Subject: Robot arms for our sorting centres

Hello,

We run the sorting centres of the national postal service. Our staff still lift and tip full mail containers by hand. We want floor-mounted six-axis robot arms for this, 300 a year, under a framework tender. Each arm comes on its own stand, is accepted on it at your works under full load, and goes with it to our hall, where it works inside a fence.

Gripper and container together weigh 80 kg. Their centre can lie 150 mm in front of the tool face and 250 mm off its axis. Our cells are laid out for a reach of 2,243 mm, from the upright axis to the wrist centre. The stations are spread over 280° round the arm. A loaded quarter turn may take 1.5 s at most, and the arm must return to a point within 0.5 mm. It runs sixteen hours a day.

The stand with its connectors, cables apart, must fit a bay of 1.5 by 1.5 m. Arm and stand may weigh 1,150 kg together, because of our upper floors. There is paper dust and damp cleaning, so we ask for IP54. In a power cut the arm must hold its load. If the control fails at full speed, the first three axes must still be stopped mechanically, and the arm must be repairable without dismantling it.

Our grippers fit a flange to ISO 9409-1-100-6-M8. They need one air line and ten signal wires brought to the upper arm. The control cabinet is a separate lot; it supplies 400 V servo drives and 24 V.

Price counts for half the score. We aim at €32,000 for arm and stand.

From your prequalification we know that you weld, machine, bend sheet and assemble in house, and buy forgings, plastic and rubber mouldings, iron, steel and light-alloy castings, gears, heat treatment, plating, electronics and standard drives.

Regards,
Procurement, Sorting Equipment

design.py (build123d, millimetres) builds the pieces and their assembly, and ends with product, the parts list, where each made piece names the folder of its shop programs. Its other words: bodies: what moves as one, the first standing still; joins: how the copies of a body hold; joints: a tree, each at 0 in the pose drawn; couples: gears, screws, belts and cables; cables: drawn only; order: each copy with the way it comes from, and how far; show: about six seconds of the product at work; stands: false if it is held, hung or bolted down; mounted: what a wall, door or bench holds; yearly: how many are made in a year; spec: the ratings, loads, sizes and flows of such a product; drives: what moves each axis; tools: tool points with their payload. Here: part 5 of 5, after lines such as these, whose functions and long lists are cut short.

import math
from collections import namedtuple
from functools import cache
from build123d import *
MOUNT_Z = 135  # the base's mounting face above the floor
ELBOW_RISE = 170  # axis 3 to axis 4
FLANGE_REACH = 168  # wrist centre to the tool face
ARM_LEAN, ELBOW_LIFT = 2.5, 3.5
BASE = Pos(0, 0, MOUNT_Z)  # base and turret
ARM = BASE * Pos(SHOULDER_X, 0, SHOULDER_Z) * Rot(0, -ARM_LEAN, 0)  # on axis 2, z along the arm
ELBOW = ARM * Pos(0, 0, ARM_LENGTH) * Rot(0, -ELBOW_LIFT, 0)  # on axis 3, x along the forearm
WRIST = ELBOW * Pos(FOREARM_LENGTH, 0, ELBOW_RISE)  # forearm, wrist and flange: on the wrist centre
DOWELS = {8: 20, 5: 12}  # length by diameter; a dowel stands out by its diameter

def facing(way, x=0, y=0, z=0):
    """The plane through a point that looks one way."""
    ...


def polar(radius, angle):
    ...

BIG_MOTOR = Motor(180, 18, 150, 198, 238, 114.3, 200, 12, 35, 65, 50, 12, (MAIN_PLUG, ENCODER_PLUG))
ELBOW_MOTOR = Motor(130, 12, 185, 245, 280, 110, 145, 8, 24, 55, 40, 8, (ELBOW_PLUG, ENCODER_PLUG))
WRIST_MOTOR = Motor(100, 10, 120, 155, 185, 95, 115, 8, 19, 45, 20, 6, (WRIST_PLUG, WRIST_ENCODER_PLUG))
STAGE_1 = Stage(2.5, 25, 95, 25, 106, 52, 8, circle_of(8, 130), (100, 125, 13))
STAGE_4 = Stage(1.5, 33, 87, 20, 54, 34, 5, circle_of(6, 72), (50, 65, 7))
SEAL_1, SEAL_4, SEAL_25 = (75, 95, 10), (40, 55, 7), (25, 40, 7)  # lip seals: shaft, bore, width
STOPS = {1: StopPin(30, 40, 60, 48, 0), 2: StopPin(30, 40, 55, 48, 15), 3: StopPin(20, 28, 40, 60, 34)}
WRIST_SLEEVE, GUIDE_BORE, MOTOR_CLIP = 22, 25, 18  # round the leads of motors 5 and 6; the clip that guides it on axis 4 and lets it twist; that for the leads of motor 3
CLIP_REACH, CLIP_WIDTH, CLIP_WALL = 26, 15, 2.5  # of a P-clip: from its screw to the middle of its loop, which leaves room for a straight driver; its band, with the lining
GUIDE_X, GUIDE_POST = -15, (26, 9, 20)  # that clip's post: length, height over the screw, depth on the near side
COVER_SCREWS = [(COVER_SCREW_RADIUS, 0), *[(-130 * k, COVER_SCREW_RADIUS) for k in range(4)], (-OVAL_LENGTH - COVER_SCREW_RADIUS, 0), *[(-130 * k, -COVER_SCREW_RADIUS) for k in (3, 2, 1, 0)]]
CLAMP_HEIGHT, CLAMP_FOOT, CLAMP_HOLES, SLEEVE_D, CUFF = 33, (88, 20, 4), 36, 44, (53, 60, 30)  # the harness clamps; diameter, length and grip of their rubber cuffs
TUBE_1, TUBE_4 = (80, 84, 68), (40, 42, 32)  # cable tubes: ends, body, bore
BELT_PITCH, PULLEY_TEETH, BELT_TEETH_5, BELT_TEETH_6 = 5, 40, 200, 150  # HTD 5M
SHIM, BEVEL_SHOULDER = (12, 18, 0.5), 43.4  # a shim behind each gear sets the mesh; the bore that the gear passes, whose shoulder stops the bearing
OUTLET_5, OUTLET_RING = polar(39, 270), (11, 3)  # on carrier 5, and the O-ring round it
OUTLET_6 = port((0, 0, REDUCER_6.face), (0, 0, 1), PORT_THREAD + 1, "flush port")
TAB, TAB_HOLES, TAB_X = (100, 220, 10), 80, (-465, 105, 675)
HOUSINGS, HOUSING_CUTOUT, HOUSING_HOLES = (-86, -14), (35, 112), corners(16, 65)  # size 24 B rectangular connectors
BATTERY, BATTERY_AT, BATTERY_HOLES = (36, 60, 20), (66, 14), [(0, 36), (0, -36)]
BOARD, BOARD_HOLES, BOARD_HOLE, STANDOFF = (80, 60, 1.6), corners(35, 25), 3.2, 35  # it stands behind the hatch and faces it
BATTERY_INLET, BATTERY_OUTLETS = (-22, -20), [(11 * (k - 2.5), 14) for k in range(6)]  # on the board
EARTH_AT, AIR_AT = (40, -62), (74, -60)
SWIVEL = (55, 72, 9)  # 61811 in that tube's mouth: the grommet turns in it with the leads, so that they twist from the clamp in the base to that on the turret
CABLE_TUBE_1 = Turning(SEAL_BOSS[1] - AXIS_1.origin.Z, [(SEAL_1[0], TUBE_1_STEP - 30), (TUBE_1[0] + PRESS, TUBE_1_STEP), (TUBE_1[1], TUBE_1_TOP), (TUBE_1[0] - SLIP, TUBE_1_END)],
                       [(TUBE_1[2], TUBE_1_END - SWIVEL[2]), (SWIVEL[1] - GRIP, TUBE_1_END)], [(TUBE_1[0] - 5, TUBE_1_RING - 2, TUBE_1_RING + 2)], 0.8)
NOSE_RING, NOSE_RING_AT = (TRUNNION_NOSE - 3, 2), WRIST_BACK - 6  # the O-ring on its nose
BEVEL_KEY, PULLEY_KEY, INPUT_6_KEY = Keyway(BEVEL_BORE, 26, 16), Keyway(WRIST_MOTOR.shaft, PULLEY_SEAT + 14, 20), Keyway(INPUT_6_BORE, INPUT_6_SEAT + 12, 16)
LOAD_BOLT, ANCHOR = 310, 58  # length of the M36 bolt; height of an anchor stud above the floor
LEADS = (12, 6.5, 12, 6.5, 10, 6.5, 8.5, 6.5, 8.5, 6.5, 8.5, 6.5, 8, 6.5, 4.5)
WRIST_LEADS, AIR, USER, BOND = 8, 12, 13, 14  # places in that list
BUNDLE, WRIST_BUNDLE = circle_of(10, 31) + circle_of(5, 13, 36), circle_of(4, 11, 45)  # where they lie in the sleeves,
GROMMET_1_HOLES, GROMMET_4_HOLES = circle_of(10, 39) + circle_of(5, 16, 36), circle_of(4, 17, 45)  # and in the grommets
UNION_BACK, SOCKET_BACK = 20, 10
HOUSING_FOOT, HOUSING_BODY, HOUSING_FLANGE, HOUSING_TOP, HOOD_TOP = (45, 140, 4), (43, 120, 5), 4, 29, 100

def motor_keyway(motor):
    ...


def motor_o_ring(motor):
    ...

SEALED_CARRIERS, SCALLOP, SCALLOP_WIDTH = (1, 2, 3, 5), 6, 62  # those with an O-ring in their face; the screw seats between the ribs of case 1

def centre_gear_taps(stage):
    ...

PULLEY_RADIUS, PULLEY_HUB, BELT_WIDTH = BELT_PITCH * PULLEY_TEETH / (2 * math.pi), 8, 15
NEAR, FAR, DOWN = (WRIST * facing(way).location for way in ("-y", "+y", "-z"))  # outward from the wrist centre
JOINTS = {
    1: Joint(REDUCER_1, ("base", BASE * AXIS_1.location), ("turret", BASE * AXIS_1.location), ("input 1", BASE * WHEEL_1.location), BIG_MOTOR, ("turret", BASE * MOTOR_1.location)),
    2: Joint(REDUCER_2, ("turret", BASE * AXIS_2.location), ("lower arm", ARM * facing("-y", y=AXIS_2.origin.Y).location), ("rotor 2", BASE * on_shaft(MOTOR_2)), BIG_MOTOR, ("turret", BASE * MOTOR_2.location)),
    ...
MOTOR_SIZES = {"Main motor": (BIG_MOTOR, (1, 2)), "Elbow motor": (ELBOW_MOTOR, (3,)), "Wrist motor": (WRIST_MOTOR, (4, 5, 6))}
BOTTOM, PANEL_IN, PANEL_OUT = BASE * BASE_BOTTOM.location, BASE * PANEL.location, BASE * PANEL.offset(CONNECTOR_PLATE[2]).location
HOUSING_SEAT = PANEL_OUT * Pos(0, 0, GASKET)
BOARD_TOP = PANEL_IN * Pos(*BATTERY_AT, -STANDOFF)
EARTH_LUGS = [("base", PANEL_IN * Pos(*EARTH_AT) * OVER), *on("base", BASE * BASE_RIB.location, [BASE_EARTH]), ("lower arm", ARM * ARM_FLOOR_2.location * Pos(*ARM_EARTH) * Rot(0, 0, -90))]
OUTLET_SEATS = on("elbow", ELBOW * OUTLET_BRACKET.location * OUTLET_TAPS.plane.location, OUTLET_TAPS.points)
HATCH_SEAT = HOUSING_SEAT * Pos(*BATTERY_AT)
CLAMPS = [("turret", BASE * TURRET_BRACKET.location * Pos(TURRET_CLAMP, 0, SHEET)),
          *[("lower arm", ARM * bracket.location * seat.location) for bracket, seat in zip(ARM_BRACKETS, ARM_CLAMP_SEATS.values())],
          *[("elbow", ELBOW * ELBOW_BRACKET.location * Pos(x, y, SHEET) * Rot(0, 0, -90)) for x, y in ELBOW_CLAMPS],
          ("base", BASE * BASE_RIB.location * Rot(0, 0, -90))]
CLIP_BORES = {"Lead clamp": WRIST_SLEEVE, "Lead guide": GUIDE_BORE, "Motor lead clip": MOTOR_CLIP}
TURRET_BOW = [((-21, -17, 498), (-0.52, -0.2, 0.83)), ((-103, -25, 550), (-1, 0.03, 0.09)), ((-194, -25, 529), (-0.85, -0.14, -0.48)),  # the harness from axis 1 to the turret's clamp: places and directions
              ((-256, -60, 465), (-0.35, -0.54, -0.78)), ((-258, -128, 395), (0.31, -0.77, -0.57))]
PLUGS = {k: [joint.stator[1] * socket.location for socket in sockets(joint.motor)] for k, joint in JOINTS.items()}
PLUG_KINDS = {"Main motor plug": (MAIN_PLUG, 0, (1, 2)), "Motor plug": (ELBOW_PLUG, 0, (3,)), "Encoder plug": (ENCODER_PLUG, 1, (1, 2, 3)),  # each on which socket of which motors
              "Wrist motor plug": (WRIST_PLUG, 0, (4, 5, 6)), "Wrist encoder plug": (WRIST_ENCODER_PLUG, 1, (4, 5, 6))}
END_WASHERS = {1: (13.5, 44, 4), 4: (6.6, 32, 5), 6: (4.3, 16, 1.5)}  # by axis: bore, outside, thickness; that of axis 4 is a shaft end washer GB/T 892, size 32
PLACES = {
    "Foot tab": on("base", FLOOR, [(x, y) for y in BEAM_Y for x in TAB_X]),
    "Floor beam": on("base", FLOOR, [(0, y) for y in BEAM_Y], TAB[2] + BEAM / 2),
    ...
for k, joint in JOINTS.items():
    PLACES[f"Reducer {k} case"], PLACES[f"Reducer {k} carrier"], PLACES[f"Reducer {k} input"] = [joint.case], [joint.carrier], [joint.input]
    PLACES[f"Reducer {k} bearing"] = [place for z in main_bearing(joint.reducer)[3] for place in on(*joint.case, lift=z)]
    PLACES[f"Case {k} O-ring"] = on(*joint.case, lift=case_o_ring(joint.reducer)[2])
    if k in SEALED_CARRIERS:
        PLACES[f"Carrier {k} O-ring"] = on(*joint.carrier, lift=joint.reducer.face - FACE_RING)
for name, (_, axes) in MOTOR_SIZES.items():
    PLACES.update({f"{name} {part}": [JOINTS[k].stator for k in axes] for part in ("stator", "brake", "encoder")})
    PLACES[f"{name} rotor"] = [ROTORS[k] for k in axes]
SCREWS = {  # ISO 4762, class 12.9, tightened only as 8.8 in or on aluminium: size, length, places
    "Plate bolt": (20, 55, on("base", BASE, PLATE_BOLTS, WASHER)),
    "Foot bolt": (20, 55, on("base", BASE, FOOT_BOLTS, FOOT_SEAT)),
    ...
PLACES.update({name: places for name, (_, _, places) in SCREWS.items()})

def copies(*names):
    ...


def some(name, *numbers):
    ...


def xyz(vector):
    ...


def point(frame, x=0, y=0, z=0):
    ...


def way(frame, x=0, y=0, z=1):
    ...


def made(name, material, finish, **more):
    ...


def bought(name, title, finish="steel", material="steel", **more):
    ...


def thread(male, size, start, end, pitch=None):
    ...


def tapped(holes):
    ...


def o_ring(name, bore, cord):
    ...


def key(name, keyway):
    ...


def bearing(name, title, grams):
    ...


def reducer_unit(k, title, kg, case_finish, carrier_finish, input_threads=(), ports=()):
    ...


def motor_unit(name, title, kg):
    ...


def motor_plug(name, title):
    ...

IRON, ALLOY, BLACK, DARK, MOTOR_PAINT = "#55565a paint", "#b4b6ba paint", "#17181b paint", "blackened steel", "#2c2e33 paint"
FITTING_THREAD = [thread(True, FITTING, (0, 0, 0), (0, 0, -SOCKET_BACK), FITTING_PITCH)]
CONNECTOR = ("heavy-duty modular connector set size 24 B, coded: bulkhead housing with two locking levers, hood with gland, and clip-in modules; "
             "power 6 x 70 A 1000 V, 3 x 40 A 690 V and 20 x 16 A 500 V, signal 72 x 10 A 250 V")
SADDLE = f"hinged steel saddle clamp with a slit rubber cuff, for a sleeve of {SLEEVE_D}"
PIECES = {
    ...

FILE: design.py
    **{name: entry for k in STOPS for name, entry in made(f"Axis {k} stop pin", "alloy steel 42CrMo4", DARK).items()}, **made("Stop sleeve", "TPU", "black plastic"), **made("Elbow stop sleeve", "TPU", "black plastic"),
    **made("Zero block", "steel C45", "steel"), **made("Outlet bracket", "mild steel S235", BLACK),
    **bought("Test adapter", "test load: adapter for the tool flange", DARK, prop=True), **bought("Test bar", "test load: offset bar", DARK, prop=True), **bought("Test spacer", "test load: spacer", DARK, prop=True),
    **bought("Test disc", "test weight 7.5 kg, blackened", DARK, prop=True), **bought("Bright test disc", "test weight 7.5 kg, bright", prop=True),
    **reducer_unit(1, "cycloidal reducer, hollow, size 320, 35.6:1, 3100 N m, with main bearings and shaft seal", 79.5, "steel", DARK, tapped(centre_gear_taps(STAGE_1))),
    **reducer_unit(2, "cycloidal reducer, size 500, 171:1, 4900 N m, with main bearings and shaft seal", 57, DARK, "steel"),
    **reducer_unit(3, "cycloidal reducer, size 200, 156:1, 2000 N m, with main bearings and shaft seal", 26, DARK, "steel"),
    **reducer_unit(4, "cycloidal reducer, hollow, size 100, 36.75:1, 980 N m, with shaft seal and main bearings for a tilt of 2450 N m, 4900 at a stop", 19.5, "steel", DARK, tapped(centre_gear_taps(STAGE_4))),
    **reducer_unit(5, "cycloidal reducer, size 42, 105:1, 410 N m, with main bearings and shaft seal", 6.3, DARK, "steel"),
    **reducer_unit(6, "cycloidal reducer, size 25, 63:1, 245 N m, with main bearings and shaft seal", 3.8, "steel", "steel", ports=[thread(False, OUTLET_6.size, OUTLET_6.plane.origin, OUTLET_6.plane.offset(-8).origin, 1)]),
    **motor_unit("Main motor", "AC servo motor 180 frame, 400 V 5.5 kW, 35 N m at 1500 rpm, 3000 rpm at most, with 24 V brake of 50 N m, absolute encoder, thermal protector (PTC) and shaft seal", 24),
    **motor_unit("Elbow motor", "AC servo motor 130 frame, 400 V 3.8 kW, 18 N m at 2000 rpm, 3000 rpm at most, with 24 V brake of 20 N m, absolute encoder, thermal protector (PTC) and shaft seal", 15),
    **motor_unit("Wrist motor", "AC servo motor 100 frame, 400 V 1.5 kW, 4.77 N m at 3000 rpm, with 24 V brake of 8 N m, absolute encoder, thermal protector (PTC) and shaft seal", 5.5),
    **motor_plug("Main motor plug", "angled power plug M40, keyed, 630 V 70 A"), **motor_plug("Motor plug", "angled power plug M23, keyed, 630 V 30 A"), **motor_plug("Wrist motor plug", "straight power plug M17, keyed, 630 V 20 A"),
    **motor_plug("Encoder plug", "angled signal plug M16, keyed and screened, 8 poles"), **motor_plug("Wrist encoder plug", "straight signal plug M12, keyed and screened, 8 poles"),
    **bought("Air union", "bulkhead push-in union for a hose of 8, M16 x 1.5, with its seal", "nickel", "brass", threads=FITTING_THREAD),
    **bought("User socket", "panel socket M12, A-coded, 12 poles, 30 V 1.5 A, M16 x 1.5, with its seal", "nickel", "brass", threads=FITTING_THREAD),
    **bought("Mitre gear", "mitre gear, module 2, 20 teeth, case-hardened, bore 12 with keyway"), **bought("Mitre shim", "shim ring {} x {} x {}, steel, DIN 988".format(*SHIM)),
    **bought("Pulley", "timing pulley HTD 5M, 40 teeth, for a belt of 15, bore 19 with keyway", "aluminium", "aluminium", threads=[thread(False, 5, (0, WRIST_MOTOR.shaft / 2, PULLEY_HUB / 2), (0, 20, PULLEY_HUB / 2))]),
    **{f"Axis {k} belt": {"bought": f"timing belt round-tooth 5 mm, 15 wide, endless, {BELT_PITCH * teeth} long, {teeth} teeth", "finish": "black rubber", "material": "rubber CR"} for k, teeth in ((5, BELT_TEETH_5), (6, BELT_TEETH_6))},
    **bearing("Axis 1 bearing", "ball bearing 61820, 100 x 125 x 13", 310), **bearing("Axis 4 bearing", "ball bearing 61810, 50 x 65 x 7", 52), **bearing("Cheek bearing", "ball bearing 6013-2RS, 65 x 100 x 18", 440),
    **bearing("Axis 5 bearing", "double-row angular contact ball bearing 3005-2RS, 25 x 47 x 16", 105),
    "Shaft bearing inner": {"bought": "BEARING 6005"}, "Shaft bearing outer": {"bought": "BEARING 6005"},
    **bought("Bore circlip", "internal circlip DIN472 47 x 1.75", DARK, "spring steel", flexible=True), **bought("Trunnion circlip", "external circlip DIN471 65 x 2.5", DARK, "spring steel", flexible=True),
    **{name: entry for seal, sizes in (("Base seal", SEAL_1), ("Tube seal", SEAL_4), ("Wrist seal", SEAL_25)) for name, entry in bought(seal, "rotary shaft seal {} x {} x {}, type A, nbr".format(*sizes), "black rubber", "rubber NBR").items()},
    **o_ring("Tube O-ring", CABLE_TUBE_1.grooves[0][0], 3), **o_ring("Main motor O-ring", motor_o_ring(BIG_MOTOR), 3), **o_ring("Elbow motor O-ring", motor_o_ring(ELBOW_MOTOR), 3),
    **o_ring("Motor 4 O-ring", WRIST_MOTOR.pilot - 6, 3), **o_ring("Trunnion O-ring", *NOSE_RING),
    **key("Main motor key", motor_keyway(BIG_MOTOR)), **key("Elbow motor key", motor_keyway(ELBOW_MOTOR)), **key("Wrist key", PULLEY_KEY), **key("Mitre key", BEVEL_KEY), **key("Input key", INPUT_6_KEY),
    **{name: {"bought": "large washer {} x {} x {}".format(*END_WASHERS[k]), "material": "steel", "finish": "zinc steel"} for name, k in (("Axis 1 end washer", 1), ("Axis 4 end washer", 4), ("Mitre washer", 6))},
    **bought("Grease plug", "taper screw plug DIN906 M10 x 1", "zinc steel", threads=[thread(True, 10, (0, 0, 0), (0, 0, -8), 1)]),
    **bought("Harness clamp", SADDLE, "zinc steel"), **bought("Clamp cuff", SADDLE, "black rubber", "rubber EPDM"), **bought("Cable tie", "cable tie 4.8 x 200, nylon, 220 N", "black plastic", "pa66", grams=1.45, flexible=True),
    **{name: entry for clip, bore in CLIP_BORES.items() for name, entry in bought(clip, f"P-clip with long legs, {bore} x {CLIP_WIDTH}, rubber-lined steel, hole for M6 at {CLIP_REACH}", DARK, grams=18).items()},
    **bearing("Swivel bearing", "ball bearing 61811-2RS, {} x {} x {}".format(*SWIVEL), 83),
    **bought("Axis 1 grommet", f"slit multi-hole sealing grommet for a bore of {SWIVEL[0]}, {len(GROMMET_1_HOLES)} leads", "black rubber", "rubber NBR"),
    **bought("Axis 4 grommet", f"slit multi-hole sealing grommet for a bore of {TUBE_4[2]}, {len(GROMMET_4_HOLES)} leads", "black rubber", "rubber NBR"),
    **bought("Housing gasket", "flange gasket for a bulkhead housing size 24 B", "black rubber", "rubber NBR"),
    **bought("Connector housing", CONNECTOR, "grey paint", "aluminium", grams=420),
    **bought("Connector hood", CONNECTOR, "grey paint", "aluminium", grams=520),
    **bought("Standoff", f"hexagon standoff M3 x {STANDOFF}, male-female", "brass", "brass", threads=[thread(True, 3, (0, 0, 0), (0, 0, -6)), thread(False, 3, (0, 0, STANDOFF), (0, 0, STANDOFF - 7))]),
    **bought("Battery pack", "encoder battery pack, lithium thionyl chloride 3.6 V 5.4 Ah, primary, with lead and plug", "black plastic", "ABS", grams=60),
    **bought("Earth lug", "tubular cable lug for a screw of 6 and a wire of 6 mm2", "tin", "copper"), **bought("Earth washer", "serrated lock washer DIN6798 A 6.4", "zinc steel"),
    **bought("Eye bolt", "lifting eye bolt DIN580 M20", "zinc steel", threads=[thread(True, 20, (0, 0, 0), (0, 0, -30))]),
    **bought("Anchor", "wedge anchor M16, as it stands out of the floor", "brass", threads=[thread(True, 16, (0, 0, 0), (0, 0, ANCHOR))]),
    **bought("Load bolt", f"hexagon bolt M36 x {LOAD_BOLT}", DARK, prop=True, threads=[thread(True, 36, (0, 0, -LOAD_BOLT), (0, 0, 100 - LOAD_BOLT))]),
    **bought("Load nut", "hexagon nut M36", DARK, prop=True, threads=[thread(False, 36, (0, 0, 0), (0, 0, 31))]),
    "Foot dowel": {"bought": "ISO2338 16x50"}, "Tool dowel": {"bought": "ISO2338 8x20"}, "Set screw": {"bought": "ISO4026 M5x10", "finish": DARK}, "Bottom screw": {"bought": "ISO7380 M4x10", "finish": DARK},
    "Arm dowel": {"bought": f"ISO2338 8x{DOWELS[8]}"}, "Wrist dowel": {"bought": f"ISO2338 5x{DOWELS[5]}"}, **o_ring("Outlet O-ring", *OUTLET_RING),
    "Slot washer": {"bought": "ISO7089 M6"}, "Carrier 4 washer": {"bought": "ISO7089 M10", "finish": DARK},  # hardened, 300 HV: they put 130 MPa on the casting
    "Pin set screw": {"bought": "ISO4026 M6x12", "finish": DARK},
    "Rib plug": {"bought": "ISO4026 M6x8", "finish": DARK},  # closes a fitting hole in a belt cover
    "Anchor washer": {"bought": "ISO7089 M16"}, "Anchor nut": {"bought": "ISO4032 M16"}, "Plate washer": {"bought": "ISO7089 M20", "finish": DARK},
    **{name: {"bought": f"ISO4762 M{size}x{length}", "finish": "zinc steel" if name == "Earth screw" else DARK} for name, (size, length, _) in SCREWS.items()}}

BODIES = {"base": []}
for name, places in PLACES.items():
    for copy, (body, _) in zip(copies(name), places):
        BODIES.setdefault(body, []).append(copy)


# ------------------------------------------------------------------ axes and drives
def hinge(name, parent, body, frame, **more):
    return {"name": name, "type": "hinge", "on": parent, "moves": body, "at": point(frame), "axis": way(frame), **more}


ALONG_Y, ALONG_X = facing("+y").location, facing("+x").location
MAIN_AXES = [  # the ranges are the controller's; on axes 1 to 3 a pin meets a cast block 1 to 3 degrees beyond them
    hinge("axis 1", "base", "turret", BASE, range=[-165, 165]),
    hinge("axis 2", "turret", "lower arm", ARM * ALONG_Y, range=[ARM_LEAN - 75, ARM_LEAN + 85]),
    hinge("axis 3", "lower arm", "elbow", ELBOW * ALONG_Y, range=[ELBOW_LIFT - 100, ELBOW_LIFT + 65]),
    hinge("axis 4", "elbow", "forearm", WRIST * ALONG_X, range=[-180, 180]),
    hinge("axis 5", "forearm", "wrist", FAR, range=[-120 - 90, 120 - 90]),  # with the test bar pointing forward, its bolt meets the forearm 104 degrees up
    hinge("axis 6", "wrist", "flange", DOWN, range=[-360, 360])]
SHAFTS = [*[hinge(f"rotor {k}", joint.stator[0], f"rotor {k}", joint.stator[1]) for k, joint in JOINTS.items()],
          hinge("input 1", "turret", *JOINTS[1].input), hinge("input 4", "elbow", *JOINTS[4].input), hinge("input 5", "forearm", "input 5", FAR),
          hinge("input 6", "wrist", "input 6", DOWN), hinge("cross shaft", "wrist", "cross shaft", FAR)]
SWIVEL_JOINT = hinge("swivel", "turret", *PLACES["Axis 1 grommet"][0], slack=True)  # only the leads turn it, about half as far as axis 1
# A rating is the lesser of the reducer's and of motor x ratio x 0.73 to 0.8; at peak, a reducer bears 2.5 times its rating and a motor 3 times
RATINGS = {1: (3100, 7750, 130), 2: (4750, 11900, 105), 3: (2000, 5000, 115), 4: (370, 1100, 180), 5: (380, 1020, 170), 6: (220, 610, 250)}  # N m rated and peak, degrees a second
MOTORS = {k: (name, axes.index(k) + 1) for name, (_, axes) in MOTOR_SIZES.items() for k in axes}


def motor_parts(k, *parts):
    name, number = MOTORS[k]
    return [f"{name} {part}-{number}" for part in parts or ("stator", "rotor", "brake", "encoder")]


INPUT_SENSE = {1: 1, 2: 1, 3: -1, 4: -1, 5: -1, 6: 1}  # an input turns the way of its carrier; seen from the carrier, as on axes 1 and 5, it makes one turn less
COUPLES = [
    *[{"follows": joint.input[0], "drive": f"axis {k}", "ratio": INPUT_SENSE[k] * (joint.reducer.ratio - (k in (1, 5))), "between": [f"Reducer {k} input-1", f"Reducer {k} {'case' if k == 5 else 'carrier'}-1"], "unit": True} for k, joint in JOINTS.items()],
    *[{"follows": f"rotor {k}", "drive": f"input {k}", "ratio": -stage.wheel / stage.pinion, "between": [f"Axis {k} pinion-1", f"Axis {k} wheel-1"]} for k, stage in ((1, STAGE_1), (4, STAGE_4))],
    {"follows": "rotor 5", "drive": "input 5", "between": ["Pulley-3", "Pulley-1"], "belt": "Axis 5 belt-1"},
    {"follows": "cross shaft", "drive": "input 6", "ratio": -1, "between": ["Mitre gear-1", "Mitre gear-2"]},
    {"follows": "rotor 6", "drive": "cross shaft", "between": ["Pulley-4", "Pulley-2"], "belt": "Axis 6 belt-1"}]

CASE_DOWELS, CARRIER_DOWELS = (dict(zip(JOINTS, copies("Arm dowel", "Wrist dowel")[first::2])) for first in (0, 1))

LOCKED = {"Pinion 1 screw": motor_parts(1, "rotor"), "Input 2 screw": motor_parts(2, "rotor"), "Input 3 screw": motor_parts(3, "rotor"), "Pinion 4 screw": motor_parts(4, "rotor"),
          "Wheel 1 screw": ["Reducer 1 input-1"], "Wheel 4 screw": ["Reducer 4 input-1"], "Input 6 screw": ["Bevel shaft-1"], "Mitre screw": ["Cross shaft-1", "Bevel shaft-1"], "Set screw": copies("Pulley"),
          "Rib plug": copies("Belt cover"), "Battery screw": ["Battery cover-1"], "Carrier 4 screw": ["Reducer 4 carrier-1"], "Zero block screw": ["Tool flange-1"],
          "Pin set screw": ["Turret-1"], "Pin screw": copies("Axis 2 stop pin", "Axis 3 stop pin"),
          **{name: ["Connector plate-1"] for name in ("Standoff", "Housing screw", "Hatch screw")}}
JOINS = [
    *[[tab, f"Floor beam-{k // len(TAB_X) + 1}", "weld"] for k, tab in enumerate(copies("Foot tab"))], *[[pad, f"Floor beam-{k // 2 + 1}", "weld"] for k, pad in enumerate(copies("Beam pad"))],
    *[[dowel, "Floor plate-1", "press"] for dowel in copies("Foot dowel")], ["Tool dowel-1", "Tool flange-1", "press"], *[[f"Axis {k} cable tube-1", f"Reducer {k} carrier-1", "press"] for k in (1, 4)],
    *[[CASE_DOWELS[k], f"{seat}-1", "press"] for k, seat in zip(JOINTS, ("Base", "Turret", "Elbow housing", "Elbow housing", "Wrist body", "Wrist body"))],
    *[[CARRIER_DOWELS[k], f"Reducer {k} carrier-1", "press"] for k in JOINTS],
    *[[f"Axis {k} bearing inner-1", f"Reducer {k} input-1", "press"] for k in (1, 4, 5)], ["Cheek bearing inner-1", "Wrist trunnion-1", "press"], ["Cheek bearing outer-1", "Forearm-1", "press"],
    *[[ring, shaft, "press"] for ring, shaft in zip(copies("Shaft bearing inner"), [*2 * ["Cross shaft-1"], *2 * ["Bevel shaft-1"]])],
    ["Swivel bearing outer-1", "Axis 1 cable tube-1", "press"], ["Axis 1 grommet-1", "Swivel bearing inner-1", "press"], ["Axis 4 grommet-1", "Axis 4 cable tube-1", "press"],
    ["Base seal-1", "Base-1", "press"], ["Tube seal-1", "Elbow housing-1", "press"], ["Wrist seal-1", "Wrist hub-1", "press"], ["Wrist seal-2", "Wrist trunnion-1", "press"],
    *[[sleeve, f"Axis {k} stop pin-1", "press"] for k, sleeve in zip(STOPS, copies("Stop sleeve", "Elbow stop sleeve"))],
    # Threadlocker of medium strength holds the screws that spin, those of the stop pins and the short ones of the forearm, and seals those whose holes run through a wall; the earth screws have none
    *[[screw, pieces[k * len(pieces) // len(PLACES[name])], "glue"] for name, pieces in LOCKED.items() for k, screw in enumerate(copies(name))]]


# ------------------------------------------------------------------ order of assembly
def frame_of(copy):
    name, number = copy.rsplit("-", 1)
    return PLACES[name][int(number) - 1][1]


def put(names, towards, travel):
    return {"put": names, "from": towards, "travel": travel}


def fit(names, travel=60, side=1):
    """Copies that come along the first one's own z."""
    return put(names, way(frame_of(names[0]), z=side), travel)


def drive_in(name, *numbers):
    return fit(some(name, *numbers) or copies(name), SCREWS[name][1] + 5)


def group(name, first, *steps):
    return {"group": name, "steps": [{"put": first}, *steps]}


def reducer_parts(k, with_input=True):
    return copies(f"Reducer {k} case", f"Reducer {k} carrier", f"Reducer {k} bearing") + copies(f"Reducer {k} input") * with_input


def dress(k):
    """A reducer gets its O-rings and its carrier's dowel; that of carrier 5 would not pass into the fork, and comes later."""
    return [fit([f"Case {k} O-ring-1"], 60, -1), *([fit([f"Carrier {k} O-ring-1"], 20)] if k in SEALED_CARRIERS else []), *([fit([CARRIER_DOWELS[k]], 20)] if k != 5 else [])]


def rings(name, number=1):
    return [f"{name} inner-{number}", f"{name} outer-{number}"]


def plugs(k):
    return [fit(some(name, axes.index(k) + 1), 15) for name, (_, _, axes) in PLUG_KINDS.items() if k in axes]


def grease_plugs(body):
    return [fit([copy], 20) for copy in copies("Grease plug") if copy in BODIES[body]]


def earth_steps(number):
    return [fit(some("Earth lug", number), 10), fit(some("Earth washer", number), 10), drive_in("Earth screw", number)]


def pulley_steps(number):
    return [fit(some("Pulley", number), 35), fit(some("Set screw", number), 15)]


def clamp_steps(*numbers):
    return [*[fit(some("Harness clamp", k) + some("Clamp cuff", k), 20) for k in numbers], drive_in("Clamp screw", *[2 * k - i for k in numbers for i in (1, 0)])]


def arm_bracket_steps(k):
    bracket = copies("Arm bracket", "Upper arm bracket")[k - 1:k]
    return [group(f"arm bracket {k}", bracket, *clamp_steps(k + 1)), put([f"@arm bracket {k}"], way(frame_of(bracket[0])), 150), drive_in("Bracket screw", 2 * k + 1, 2 * k + 2)]


def motor_way(k):
    return way(JOINTS[k].stator[1])


def case_way(k):
    return way(JOINTS[k].case[1])


def reducer_steps(k, travel):
    return [fit([CASE_DOWELS[k]], 20), put([f"@reducer {k}"], case_way(k), travel), drive_in(f"Case {k} screw")]


UP = [0, 0, 1]
# The harness comes wired and tested. Its modules, unclipped from their frames, go down the swivel and tube of axis 1, and the straight plugs of motors 5 and 6
# one after the other through the tube of axis 4; then sleeves, clamps and grommets are closed round it with every axis at zero, and the hoods are plugged on last.
ORDER = [
    *[step for k in (1, 2) for step in (group(f"beam {k}", some("Floor beam", k), fit(some("Foot tab", *range(3 * k - 2, 3 * k + 1)), 20, -1), fit(some("Beam pad", 2 * k - 1, 2 * k), 20)), put([f"@beam {k}"], UP, 20))],
    fit(copies("Anchor")), fit(copies("Anchor washer")), fit(copies("Anchor nut")), fit(["Floor plate-1"]), fit(copies("Plate washer"), 10), drive_in("Plate bolt"), fit(copies("Foot dowel")),
    group("base", ["Base-1"], fit(["Base seal-1"], 50), *clamp_steps(6), *earth_steps(2), fit(["Bottom gasket-1"], 10), fit(["Bottom cover-1"], 10), fit(copies("Bottom screw"), 15)),
    put(["@base"], UP, 60), drive_in("Foot bolt"), fit(copies("Eye bolt"), 35), *grease_plugs("base"),
    group("connector panel", ["Connector plate-1"], fit(copies("Housing gasket"), 10), *[fit(some("Connector housing", k) + some("Connector hood", k), 30) for k in (1, 2)], drive_in("Housing screw"), fit(copies("Standoff"), 10), fit(["Battery board-1"], 10, -1), drive_in("Board screw"),
          *earth_steps(1), fit(["Air union-1"], 25)),
    fit(["Connector gasket-1"], 10), put(["@connector panel"], way(PANEL_OUT), 50), drive_in("Panel screw"),
    group("battery", ["Battery cover-1"], fit(["Battery pack-1"], 10), drive_in("Battery screw")), fit(["Battery gasket-1"], 10), put(["@battery"], way(PANEL_OUT), 40), drive_in("Hatch screw"),
    # axis 1
    group("reducer 1", reducer_parts(1), *dress(1), fit(["Axis 1 cable tube-1"], 230), fit(["Tube O-ring-1"], 40), fit(["Axis 1 wheel-1"], 90), drive_in("Wheel 1 screw"), fit(rings("Axis 1 bearing"), 60)),
    *reducer_steps(1, 70),
    group("turret", ["Turret-1"], fit(["Axis 1 stop pin-1"], 65), fit(["Pin set screw-1"], 20), fit(some("Stop sleeve", 1), 25)),
    put(["@turret"], UP, 125), drive_in("Carrier 1 screw"), fit(rings("Swivel bearing"), 20), fit(["Axis 1 grommet-1"], 20), *grease_plugs("turret"),
    fit(["Turret bracket-1"], 10), drive_in("Bracket screw", 1, 2), *clamp_steps(1), put(copies("Cable tie"), UP, 10),
    group("motor 1", motor_parts(1), fit(some("Main motor O-ring", 1), 75, -1), fit(some("Main motor key", 1), 15), fit(["Axis 1 pinion-1"], 70, -1), fit(["Axis 1 end washer-1"], 10), drive_in("Pinion 1 screw")),
    put(["@motor 1"], UP, 90), drive_in("Main motor screw", 1, 2, 3, 4), *plugs(1),
    # axis 2
    group("motor 2", motor_parts(2), fit(some("Main motor O-ring", 2), 75, -1), fit(some("Main motor key", 2), 15), fit(["Reducer 2 input-1"], 70), drive_in("Input 2 screw")),
    group("reducer 2", reducer_parts(2, False), *dress(2)), *reducer_steps(2, 70),
    put(["@motor 2"], motor_way(2), 200), drive_in("Main motor screw", 5, 6, 7, 8), *plugs(2),
    group("lower arm", ["Lower arm-1"], fit(copies("Axis 2 stop pin", "Axis 3 stop pin"), 80), drive_in("Pin screw"), fit(["Stop sleeve-2", "Elbow stop sleeve-1"], 25)), put(["@lower arm"], case_way(2), 50), drive_in("Carrier 2 screw"),
    *arm_bracket_steps(1), *earth_steps(3),
    # axes 3 and 4
    group("motor 3", motor_parts(3), fit(["Elbow motor O-ring-1"], 65, -1), fit(["Elbow motor key-1"], 15), fit(["Reducer 3 input-1"], 60), drive_in("Input 3 screw")),
    group("reducer 3", reducer_parts(3, False), *dress(3)),
    group("reducer 4", reducer_parts(4), *dress(4), fit(["Axis 4 cable tube-1"], 300, -1), fit(["Axis 4 wheel-1"], 70), drive_in("Wheel 4 screw"), fit(rings("Axis 4 bearing"), 40, -1)),
    group("motor 4", motor_parts(4), fit(some("Wrist key", 1), 15), fit(["Axis 4 pinion-1"], 50, -1), fit(["Axis 4 end washer-1"], 10), drive_in("Pinion 4 screw")),
    group("elbow", ["Elbow housing-1"], *reducer_steps(3, 70), put(["@motor 3"], motor_way(3), 160), drive_in("Elbow motor screw", 1, 2, 3, 4), *plugs(3),
          fit(["Tube seal-1"], 100), *reducer_steps(4, 110), fit(["Motor 4 O-ring-1"], 20), put(["@motor 4"], motor_way(4), 65), drive_in("Elbow motor screw", 5, 6, 7, 8), *plugs(4),
          *grease_plugs("elbow"), fit(["Elbow bracket-1"], 10), drive_in("Bracket screw", 7, 8), *clamp_steps(4, 5),
          fit(["Outlet bracket-1"], 10), drive_in("Bracket screw", 9, 10), fit(["Air union-2", "User socket-1"], 25), fit(copies(*CLIP_BORES), 10), drive_in("Clip screw")),
    put(["@elbow"], motor_way(3), 40), drive_in("Carrier 3 screw"), *arm_bracket_steps(2),
    put(["Forearm-1"], case_way(4), 140), fit(["Axis 4 grommet-1"], 20),
    *[{"put": some(name, *range(3 * k + 1, 3 * k + 4)), "path": [way(JOINTS[4].carrier[1], z=lift), way(JOINTS[4].carrier[1], *polar(90, 90 * k), 0)]}  # from the side, and tightened with an angled key
      for name, lift in (("Carrier 4 washer", 10), ("Carrier 4 screw", 37)) for k in range(4)],
    # axes 5 and 6
    group("bevel shaft", ["Bevel shaft-1"], fit(rings("Shaft bearing", 3), 45, -1), fit(rings("Shaft bearing", 4), 45), fit(some("Mitre shim", 2), 30, -1), fit(some("Mitre key", 2), 10), fit(some("Mitre gear", 2), 30, -1), fit(some("Mitre washer", 2), 10), drive_in("Mitre screw", 2)),
    group("reducer 5", reducer_parts(5, False), *dress(5)), group("reducer 6", reducer_parts(6, False), *dress(6)),
    group("wrist", ["Wrist body-1"], put(["@bevel shaft"], way(DOWN), 110), fit(some("Bore circlip", 3), 40), fit(["Input key-1"], 8), fit(["Reducer 6 input-1"], 35), drive_in("Input 6 screw"),
          *reducer_steps(6, 35), *grease_plugs("flange"), fit(["Tool flange-1"], 10), drive_in("Carrier 6 screw"), fit(["Tool dowel-1"], 15),
          fit(["Zero block-1"], 10), drive_in("Zero block screw"), *reducer_steps(5, 20), *grease_plugs("wrist")),
    {"put": ["@wrist"], "path": [way(FAR, z=5.5), way(WRIST, x=220, z=0)]},
    group("cross shaft", ["Cross shaft-1"], fit(rings("Shaft bearing", 1), 45, -1), fit(rings("Shaft bearing", 2), 60)),
    group("trunnion", ["Wrist trunnion-1"], fit(["Trunnion O-ring-1"], 20, -1), put(["@cross shaft"], way(NEAR), 110), fit(some("Bore circlip", 2), 35, -1), fit(some("Wrist seal", 2), 45, -1),
          fit(some("Mitre shim", 1), 30, -1), fit(some("Mitre key", 1), 8), fit(some("Mitre gear", 1), 30, -1), fit(some("Mitre washer", 1), 10), drive_in("Mitre screw", 1)),
    put(["@trunnion"], way(FAR), 110), drive_in("Trunnion screw"), fit(rings("Cheek bearing"), 70), fit(["Trunnion circlip-1"], 50),
    group("input 5", ["Reducer 5 input-1"], fit(rings("Axis 5 bearing"), 55)),
    group("hub", ["Wrist hub-1"], fit(some("Wrist seal", 1), 15), put(["@input 5"], way(NEAR), 85), fit(some("Bore circlip", 1), 40)),
    fit([CARRIER_DOWELS[5], "Outlet O-ring-1"], 50), put(["@hub"], way(NEAR), 85), drive_in("Carrier 5 screw"), drive_in("Hub screw"), *grease_plugs("forearm"),
    *[step for k, side in ((5, NEAR), (6, FAR)) for step in (
        group(f"motor {k}", motor_parts(k), fit(some("Motor plate", k - 4), 50, -1), drive_in("Wrist motor screw", *range(4 * k - 19, 4 * k - 15)), fit(some("Wrist key", k - 3), 10), *pulley_steps(k - 2), *plugs(k)),
        put([f"@motor {k}"], way(side), 220), fit(some("Slot washer", *range(4 * k - 19, 4 * k - 15)), 10), drive_in("Motor plate screw", *range(4 * k - 19, 4 * k - 15)), fit(some("Wrist key", k - 1), 10), *pulley_steps(k - 4), fit([f"Axis {k} belt-1"], 25),
        fit(some("Cover gasket", k - 4), 40), fit(some("Belt cover", k - 4), 40), drive_in("Cover screw", *range(len(COVER_SCREWS) * (k - 5) + 1, len(COVER_SCREWS) * (k - 4) + 1)))],
    *[fit(some("Rib plug", *range(4 * k + 1, 4 * k + 5)), 12) for k in (0, 1)],
    # the test load
    fit(["Test adapter-1"], 20), fit(["Test bar-1"], 20, -1), drive_in("Tool screw"), fit(["Load bolt-1"], LOAD_BOLT + 5),
    *[fit([copy], LOAD_BOLT) for copy in sorted(copies("Test spacer", "Test disc", "Bright test disc", "Load nut"), key=lambda copy: -frame_of(copy).position.Z)]]

# ------------------------------------------------------------------ cables
# Supply and drivers are in the controller's cabinet, which is left out; its stop button cuts the drivers and lets the brakes fall.
#   400 V three-phase from six servo drivers comes by the power connector, which carries nothing else. Rated and peak (a second or two):
#     motors 1 and 2: 16 A and 41 A, contacts of 70 A, 4 x 2.5 mm2, plugs M40 of 70 A;
#     motor 3: 9.5 A and 22 A, contacts of 40 A, 4 x 1.5 mm2, plug M23 of 30 A;
#     motors 4 to 6: 4.5 A and 14 A, contacts of 16 A, 4 x 1 mm2, plugs M17 of 20 A.
#   24 V from the controller's six brake outputs, 1.2 A each at most, comes by a module of the signal connector and a pair in each motor's lead.
#   5 V, 0.2 A each, the data of the six absolute encoders and the windings' thermistors, which trip the drivers, go by the signal connector and a screened lead to each.
#   3.6 V, 0.2 mA, from the battery pack by the fuse and diode of the battery board to each encoder lead, keeps the turns counted;
#     the board's supercapacitor holds them for 20 minutes while the pack is changed.
#   For the gripper, twelve cores (24 V, 1.5 A) from the signal connector and an air hose of 8 (6 bar) end on the elbow's outlet bracket.
#   Earth runs from the power connector to lugs on the connector plate, the base and the lower arm, and in each motor's lead to the other links.
Mark = namedtuple("Mark", "body at along", defaults=(None,))
FRAMES = {"base": BASE, "turret": BASE, "lower arm": ARM, "elbow": ELBOW, "forearm": WRIST}
GROMMET_1, GROMMET_4 = (PLACES[f"Axis {k} grommet"][0] for k in (1, 4))


def marks(body, *points):
    return [Mark(body, Vector(point(FRAMES[body], *p))) for p in points]


def mark(body, frame, at=(0, 0, 0), along=(0, 0, 1)):
    return Mark(body, Vector(point(frame, *at)), Vector(way(frame, *along)))


def through_clamp(k):
    """At both ends of the cuff's grip."""
    return [mark(*CLAMPS[k], (0, y, CLAMP_HEIGHT), (0, 1, 0)) for y in (-CUFF[2] / 2, CUFF[2] / 2)]


def in_clip(name, side):
    return mark(*PLACES[name][0], (CLIP_REACH, 0, CLIP_BORES[name] / 2 + CLIP_WALL), (0, side, 0))


def aimed(route):
    """Where no direction is given, the cable follows the circle through a mark and its neighbours."""
    def tangent(k):
        chords = [b.at - a.at for a, b in zip(route, route[1:])][max(k - 1, 0):k + 1]
        return sum((chord / chord.length**2 for chord in chords), Vector()).normalized()
    return [Mark(body, at, along or tangent(k)) for k, (body, at, along) in enumerate(route)]


def cable(diameter, finish, route):
    return {"d": diameter, "finish": finish, "through": [[body, xyz(at), xyz(along)] for body, at, along in aimed(route)]}


def beside(route, offset):
    """One lead of a bundle, so far off its middle as it would be in an upright run."""
    before, across, lead = Vector(0, 0, 1), Vector(1, 0, 0), []
    for body, at, along in route:
        before, across = along, across - (before + along) * across.dot(along) / (1 + before.dot(along))
        lead.append(Mark(body, at + across * offset[0] + along.cross(across) * offset[1], along))
    return lead


# The harness: a loop in the box that lets the connector plate come off, up through axis 1, round the turret, through the lower arm and round under axis 4.
# Its leads are robot cable for a twist of 180 degrees a metre each way. Axis 1 twists a length of 1050, from the base's clamp to the turret's; axis 4 twists 1000,
# from the clamp beside motor 4 through the guide to the grommet in the forearm. The loops over axes 2 and 3 are 730 long, and bend no tighter than three diameters.
IN_BOX = [mark("base", BASE, (-385, 55, 160), (0, 1, 0)), mark("base", BASE, (-392, 118, 103), (0, 0, -1)), mark("base", BASE, (-394, 62, 47), (0, -1, 0))]
IN_BASE = [mark("base", BASE, (-330, 0, 47), (1, 0, 0)), *through_clamp(5), mark("base", BASE, (-140, 0, 47), (1, 0, 0)), mark("base", BASE, (0, 0, 187)), mark("swivel", BASE, (0, 0, 335))]
OVER_AXIS_2 = [*marks("turret", (-101, -282, 354), (-15, -331, 349), (72, -369, 378)), *marks("lower arm", (-65, -384, -159), (-26, -364, -70), (-22, -317, 17))]
IN_LOWER_ARM = marks("lower arm", (-26, -198, 207), (-12, -187, 302), (0, -197, 398), (0, -206, 495), (-13, -198, 590), (-26, -181, 685), (-25, -183, 782))
OVER_AXIS_3 = [mark("lower arm", ARM, (42, -349, 962), (0.4, -0.91, 0.11)), mark("elbow", ELBOW, (144, -442, 12), (0.95, -0.31, 0)),
               mark("elbow", ELBOW, (280, -420, 14), (0.81, 0.59, 0.04)), mark("elbow", ELBOW, (342, -298, 20), (0.02, 1, 0.03))]
ON_ARM = aimed([*[mark("turret", BASE, *place) for place in TURRET_BOW], *through_clamp(0), *OVER_AXIS_2, *through_clamp(1), *IN_LOWER_ARM, *through_clamp(2), *OVER_AXIS_3, *through_clamp(3), *through_clamp(4)])
BARE, IN_ARM, AT_ELBOW = 1, 15, len(ON_ARM)  # so many marks lead to the sleeve, through the lower arm's first clamp, and through the elbow's last
TO_FOREARM = aimed([ON_ARM[-1], *marks("elbow", (312, 135, 34), (268, 160, 82)), in_clip("Lead clamp", 1), *marks("elbow", (135, 184, 176), (35, 176, 176)), mark("elbow", ELBOW, (GUIDE_X - 40, 146, ELBOW_RISE), (-0.87, -0.5, 0)),
                    mark("elbow", ELBOW, (GUIDE_X - 80, 78, ELBOW_RISE), (0, -1, 0)), in_clip("Lead guide", -1), mark(*GROMMET_4, (0, 0, -60))])[1:]
BRANCHES = {  # how many marks on the arm a motor's leads follow, and their own way from there
    1: (1, marks("turret", (-88, -69, 548), (-176, -95, 499), (-242, -35, 437), (-292, 61, 464))),
    2: (0, marks("turret", (5, 13, 519), (-10, 80, 608), (-22, 187, 583), (32, 224, 507))),
    3: (AT_ELBOW, [*marks("elbow", (277, 142, 24), (211, 139, 52), (158, 97, 78)), in_clip("Motor lead clip", -1), *marks("elbow", (0, 80, 85), (-78, 107, 44), (-115, 143, -26), (-111, 194, -94))]),
    4: (AT_ELBOW, marks("elbow", (289, 143, 39), (227, 165, 65), (173, 154, 110))),
    5: (AT_ELBOW, []),
    6: (AT_ELBOW, [])}
TO_OUTLET = marks("elbow", (306, 155, 28), (256, 192, 85))


def at_insert(housing, x, y):
    return mark("base", HOUSING_SEAT, (HOUSINGS[housing] + x, y, -14), (0, 0, -1))


def at_lug(k):
    return mark(*EARTH_LUGS[k], (-25, 0, 3.3), (1, 0, 0))


def lead(place, finish, start, count, end, loop=IN_BOX):
    """From the connector plate through its hole in the grommet, and along so many marks on the arm."""
    below = beside((loop + IN_BASE)[::-1], BUNDLE[place])[::-1]
    sealed = [mark(*GROMMET_1, (*GROMMET_1_HOLES[place], z)) for z in (-16, 4)]
    return cable(LEADS[place], finish, [start, *below, *sealed, *beside(ON_ARM[:count], BUNDLE[place]), *end])


def into_forearm(k, signal, socket, plug):
    """Through the tube and the grommet of axis 4, and under the forearm's roof to the turn into the plug."""
    place, side = 2 * k - 2 + signal - WRIST_LEADS, 1 if k == 5 else -1
    turn = mark("forearm", socket, (32 * side, 0, plug.leg + 32), (-side, 0, 0))
    route = [*beside(TO_FOREARM[::-1], WRIST_BUNDLE[place])[::-1], *[mark(*GROMMET_4, (*GROMMET_4_HOLES[place], z)) for z in (-16, 4)]]
    return route + [turn._replace(at=turn.at - turn.along * 230)] * (k == 6) + [turn]


def to_outlet(k, back):
    return [*beside(aimed([ON_ARM[-1], *TO_OUTLET, mark(*OUTLET_SEATS[k])])[1:-1], (8 * k - 4, 0)), mark(*OUTLET_SEATS[k], (0, 0, -back))]


def motor_lead(k, signal):
    (count, branch), body, socket, plug = BRANCHES[k], JOINTS[k].stator[0], PLUGS[k][signal], JOINTS[k].motor.plugs[signal]
    end = mark(body, socket, (0, plug.leg, plug.elbow), (0, -1, 0)) if plug.elbow else mark(body, socket, (0, 0, plug.leg), (0, 0, -1))
    own = into_forearm(k, signal, socket, plug) if k > 4 else beside(aimed([[mark(*GROMMET_1), *ON_ARM][count], *branch, end])[1:-1], polar(LEADS[2 * k - 1 - signal] / 2, 180 * signal))
    return lead(2 * k - 2 + signal, "black rubber", at_insert(signal, 0, 16 * (k - 3.5)), count, [*own, end])


EARTH_WIRE = "#a9b530 plastic"
CABLES = [
    *[cable(diameter, "#77787b fabric", route) for diameter, route in ((SLEEVE_D, IN_BASE), (SLEEVE_D, ON_ARM[BARE:]), (WRIST_SLEEVE, TO_FOREARM[1:]))],  # wrap-round sleeves, in which the leads lie loose
    *[motor_lead(k, signal) for k in JOINTS for signal in (0, 1)],
    lead(AIR, "blue plastic", mark(*PLACES["Air union"][0], (0, 0, -UNION_BACK), (0, 0, -1)), AT_ELBOW, to_outlet(0, UNION_BACK), IN_BOX[1:]),
    lead(USER, "black rubber", at_insert(1, -10, 0), AT_ELBOW, to_outlet(1, SOCKET_BACK)),
    lead(BOND, EARTH_WIRE, at_insert(0, 11, -48), IN_ARM, [*marks("lower arm", (-10, -205, 200), (35, -190, 215), (68, -185, 130)), at_lug(2)]),
    cable(LEADS[BOND], EARTH_WIRE, [at_insert(0, -11, -48), mark("base", HOUSING_SEAT, (-50, EARTH_AT[1], -40), (1, 0, 0)), at_lug(0)]),
    cable(LEADS[BOND], EARTH_WIRE, [at_insert(0, 11, 48), mark("base", BASE, (-330, -70, 50), (1, 0, 0)), at_lug(1)]),
    # the pack's lead, with a loop that lets its cover come off
    *[cable(1.6, f"{colour} plastic", [mark("base", HATCH_SEAT, (-12 + pole, BATTERY[1] / 2, -12), (0, 1, 0)), mark("base", HATCH_SEAT, (-19 + pole, 42, -18), (-0.7, 0, -0.7)), mark("base", HATCH_SEAT, (-24 + pole, 28, -24), (0, -1, 0)),
                                       mark("base", BOARD_TOP, (BATTERY_INLET[0] + pole, BATTERY_INLET[1], 7), (0, 0, -1))]) for pole, colour in ((-1, "red"), (1, "black"))],
    # two cores each, to the encoders' contacts in the signal connector
    *[cable(2.5, "red plastic", [at_insert(1, 11, 30 - 6 * k), mark("base", BOARD_TOP, (-48, y - 2.6 * k, 16), (1, 0, 0)), mark("base", BOARD_TOP, (x - 10, y, 17), (1, 0, 0)), mark("base", BOARD_TOP, (x, y, 7), (0, 0, -1))]) for k, (x, y) in enumerate(BATTERY_OUTLETS)],
    # from the hoods toward the controller
    cable(24, "black rubber", [mark("base", HOUSING_SEAT, (HOUSINGS[0], 0, HOOD_TOP)), *marks("base", (-700, -105, 98), (-790, -165, 12), (-795, -215, -82), *[(x, y, 13 - MOUNT_Z) for x, y in ((-722, -200), (-692, -90), (-735, 70), (-715, 700))])]),
    cable(16, "black rubber", [mark("base", HOUSING_SEAT, (HOUSINGS[1], 0, HOOD_TOP)), *marks("base", (-655, 5, 85), (-680, 70, -20), (-680, 200, 9 - MOUNT_Z), (-670, 700, 9 - MOUNT_Z))])]

product = {
    "name": "Six-axis handling robot, 80 kg, on its test stand",
    "yearly": 300,
    "pieces": PIECES,
    "bodies": BODIES,
    "joins": JOINS,
    "joints": [*MAIN_AXES, *SHAFTS, SWIVEL_JOINT],
    "couples": COUPLES,
    "drives": [{"joint": f"axis {k}", "by": motor_parts(k, "stator", "rotor"), "rated": rated, "peak": peak, "speed": speed, "brake": True, **({"with": "axis 5"} if k == 6 else {})} for k, (rated, peak, speed) in RATINGS.items()],
    "tools": [{"on": "Tool flange-1", "at": point(DOWN, z=FLANGE_REACH), "payload_kg": 80}],
    "cables": CABLES,
    "order": ORDER,
    "show": [
        {"move": {"axis 1": 50, "axis 2": 35, "axis 3": 5, "axis 5": -40, "axis 6": 90}, "seconds": 1.5},
        {"move": {"axis 1": 0, "axis 2": -20, "axis 3": -15, "axis 4": 90, "axis 5": -60, "axis 6": 0}, "seconds": 1.5},
        {"move": {"axis 1": -60, "axis 2": 30, "axis 3": -25, "axis 4": 0, "axis 5": -115, "axis 6": -90}, "seconds": 1.7},
        {"move": {f"axis {k}": 0 for k in JOINTS}, "seconds": 1.5}],
    "stands": False,  # it is anchored to the floor, and works inside a fence
    "mounted": copies("Foot tab", "Anchor"),
    "spec": {"grams": 1010000, "volts": 400, "ip": 54, "mates": [["Tool flange-1", "PCD 100"]]}}  # estimates: arm 660 kg and stand 350 kg, without the test load; the IP number too
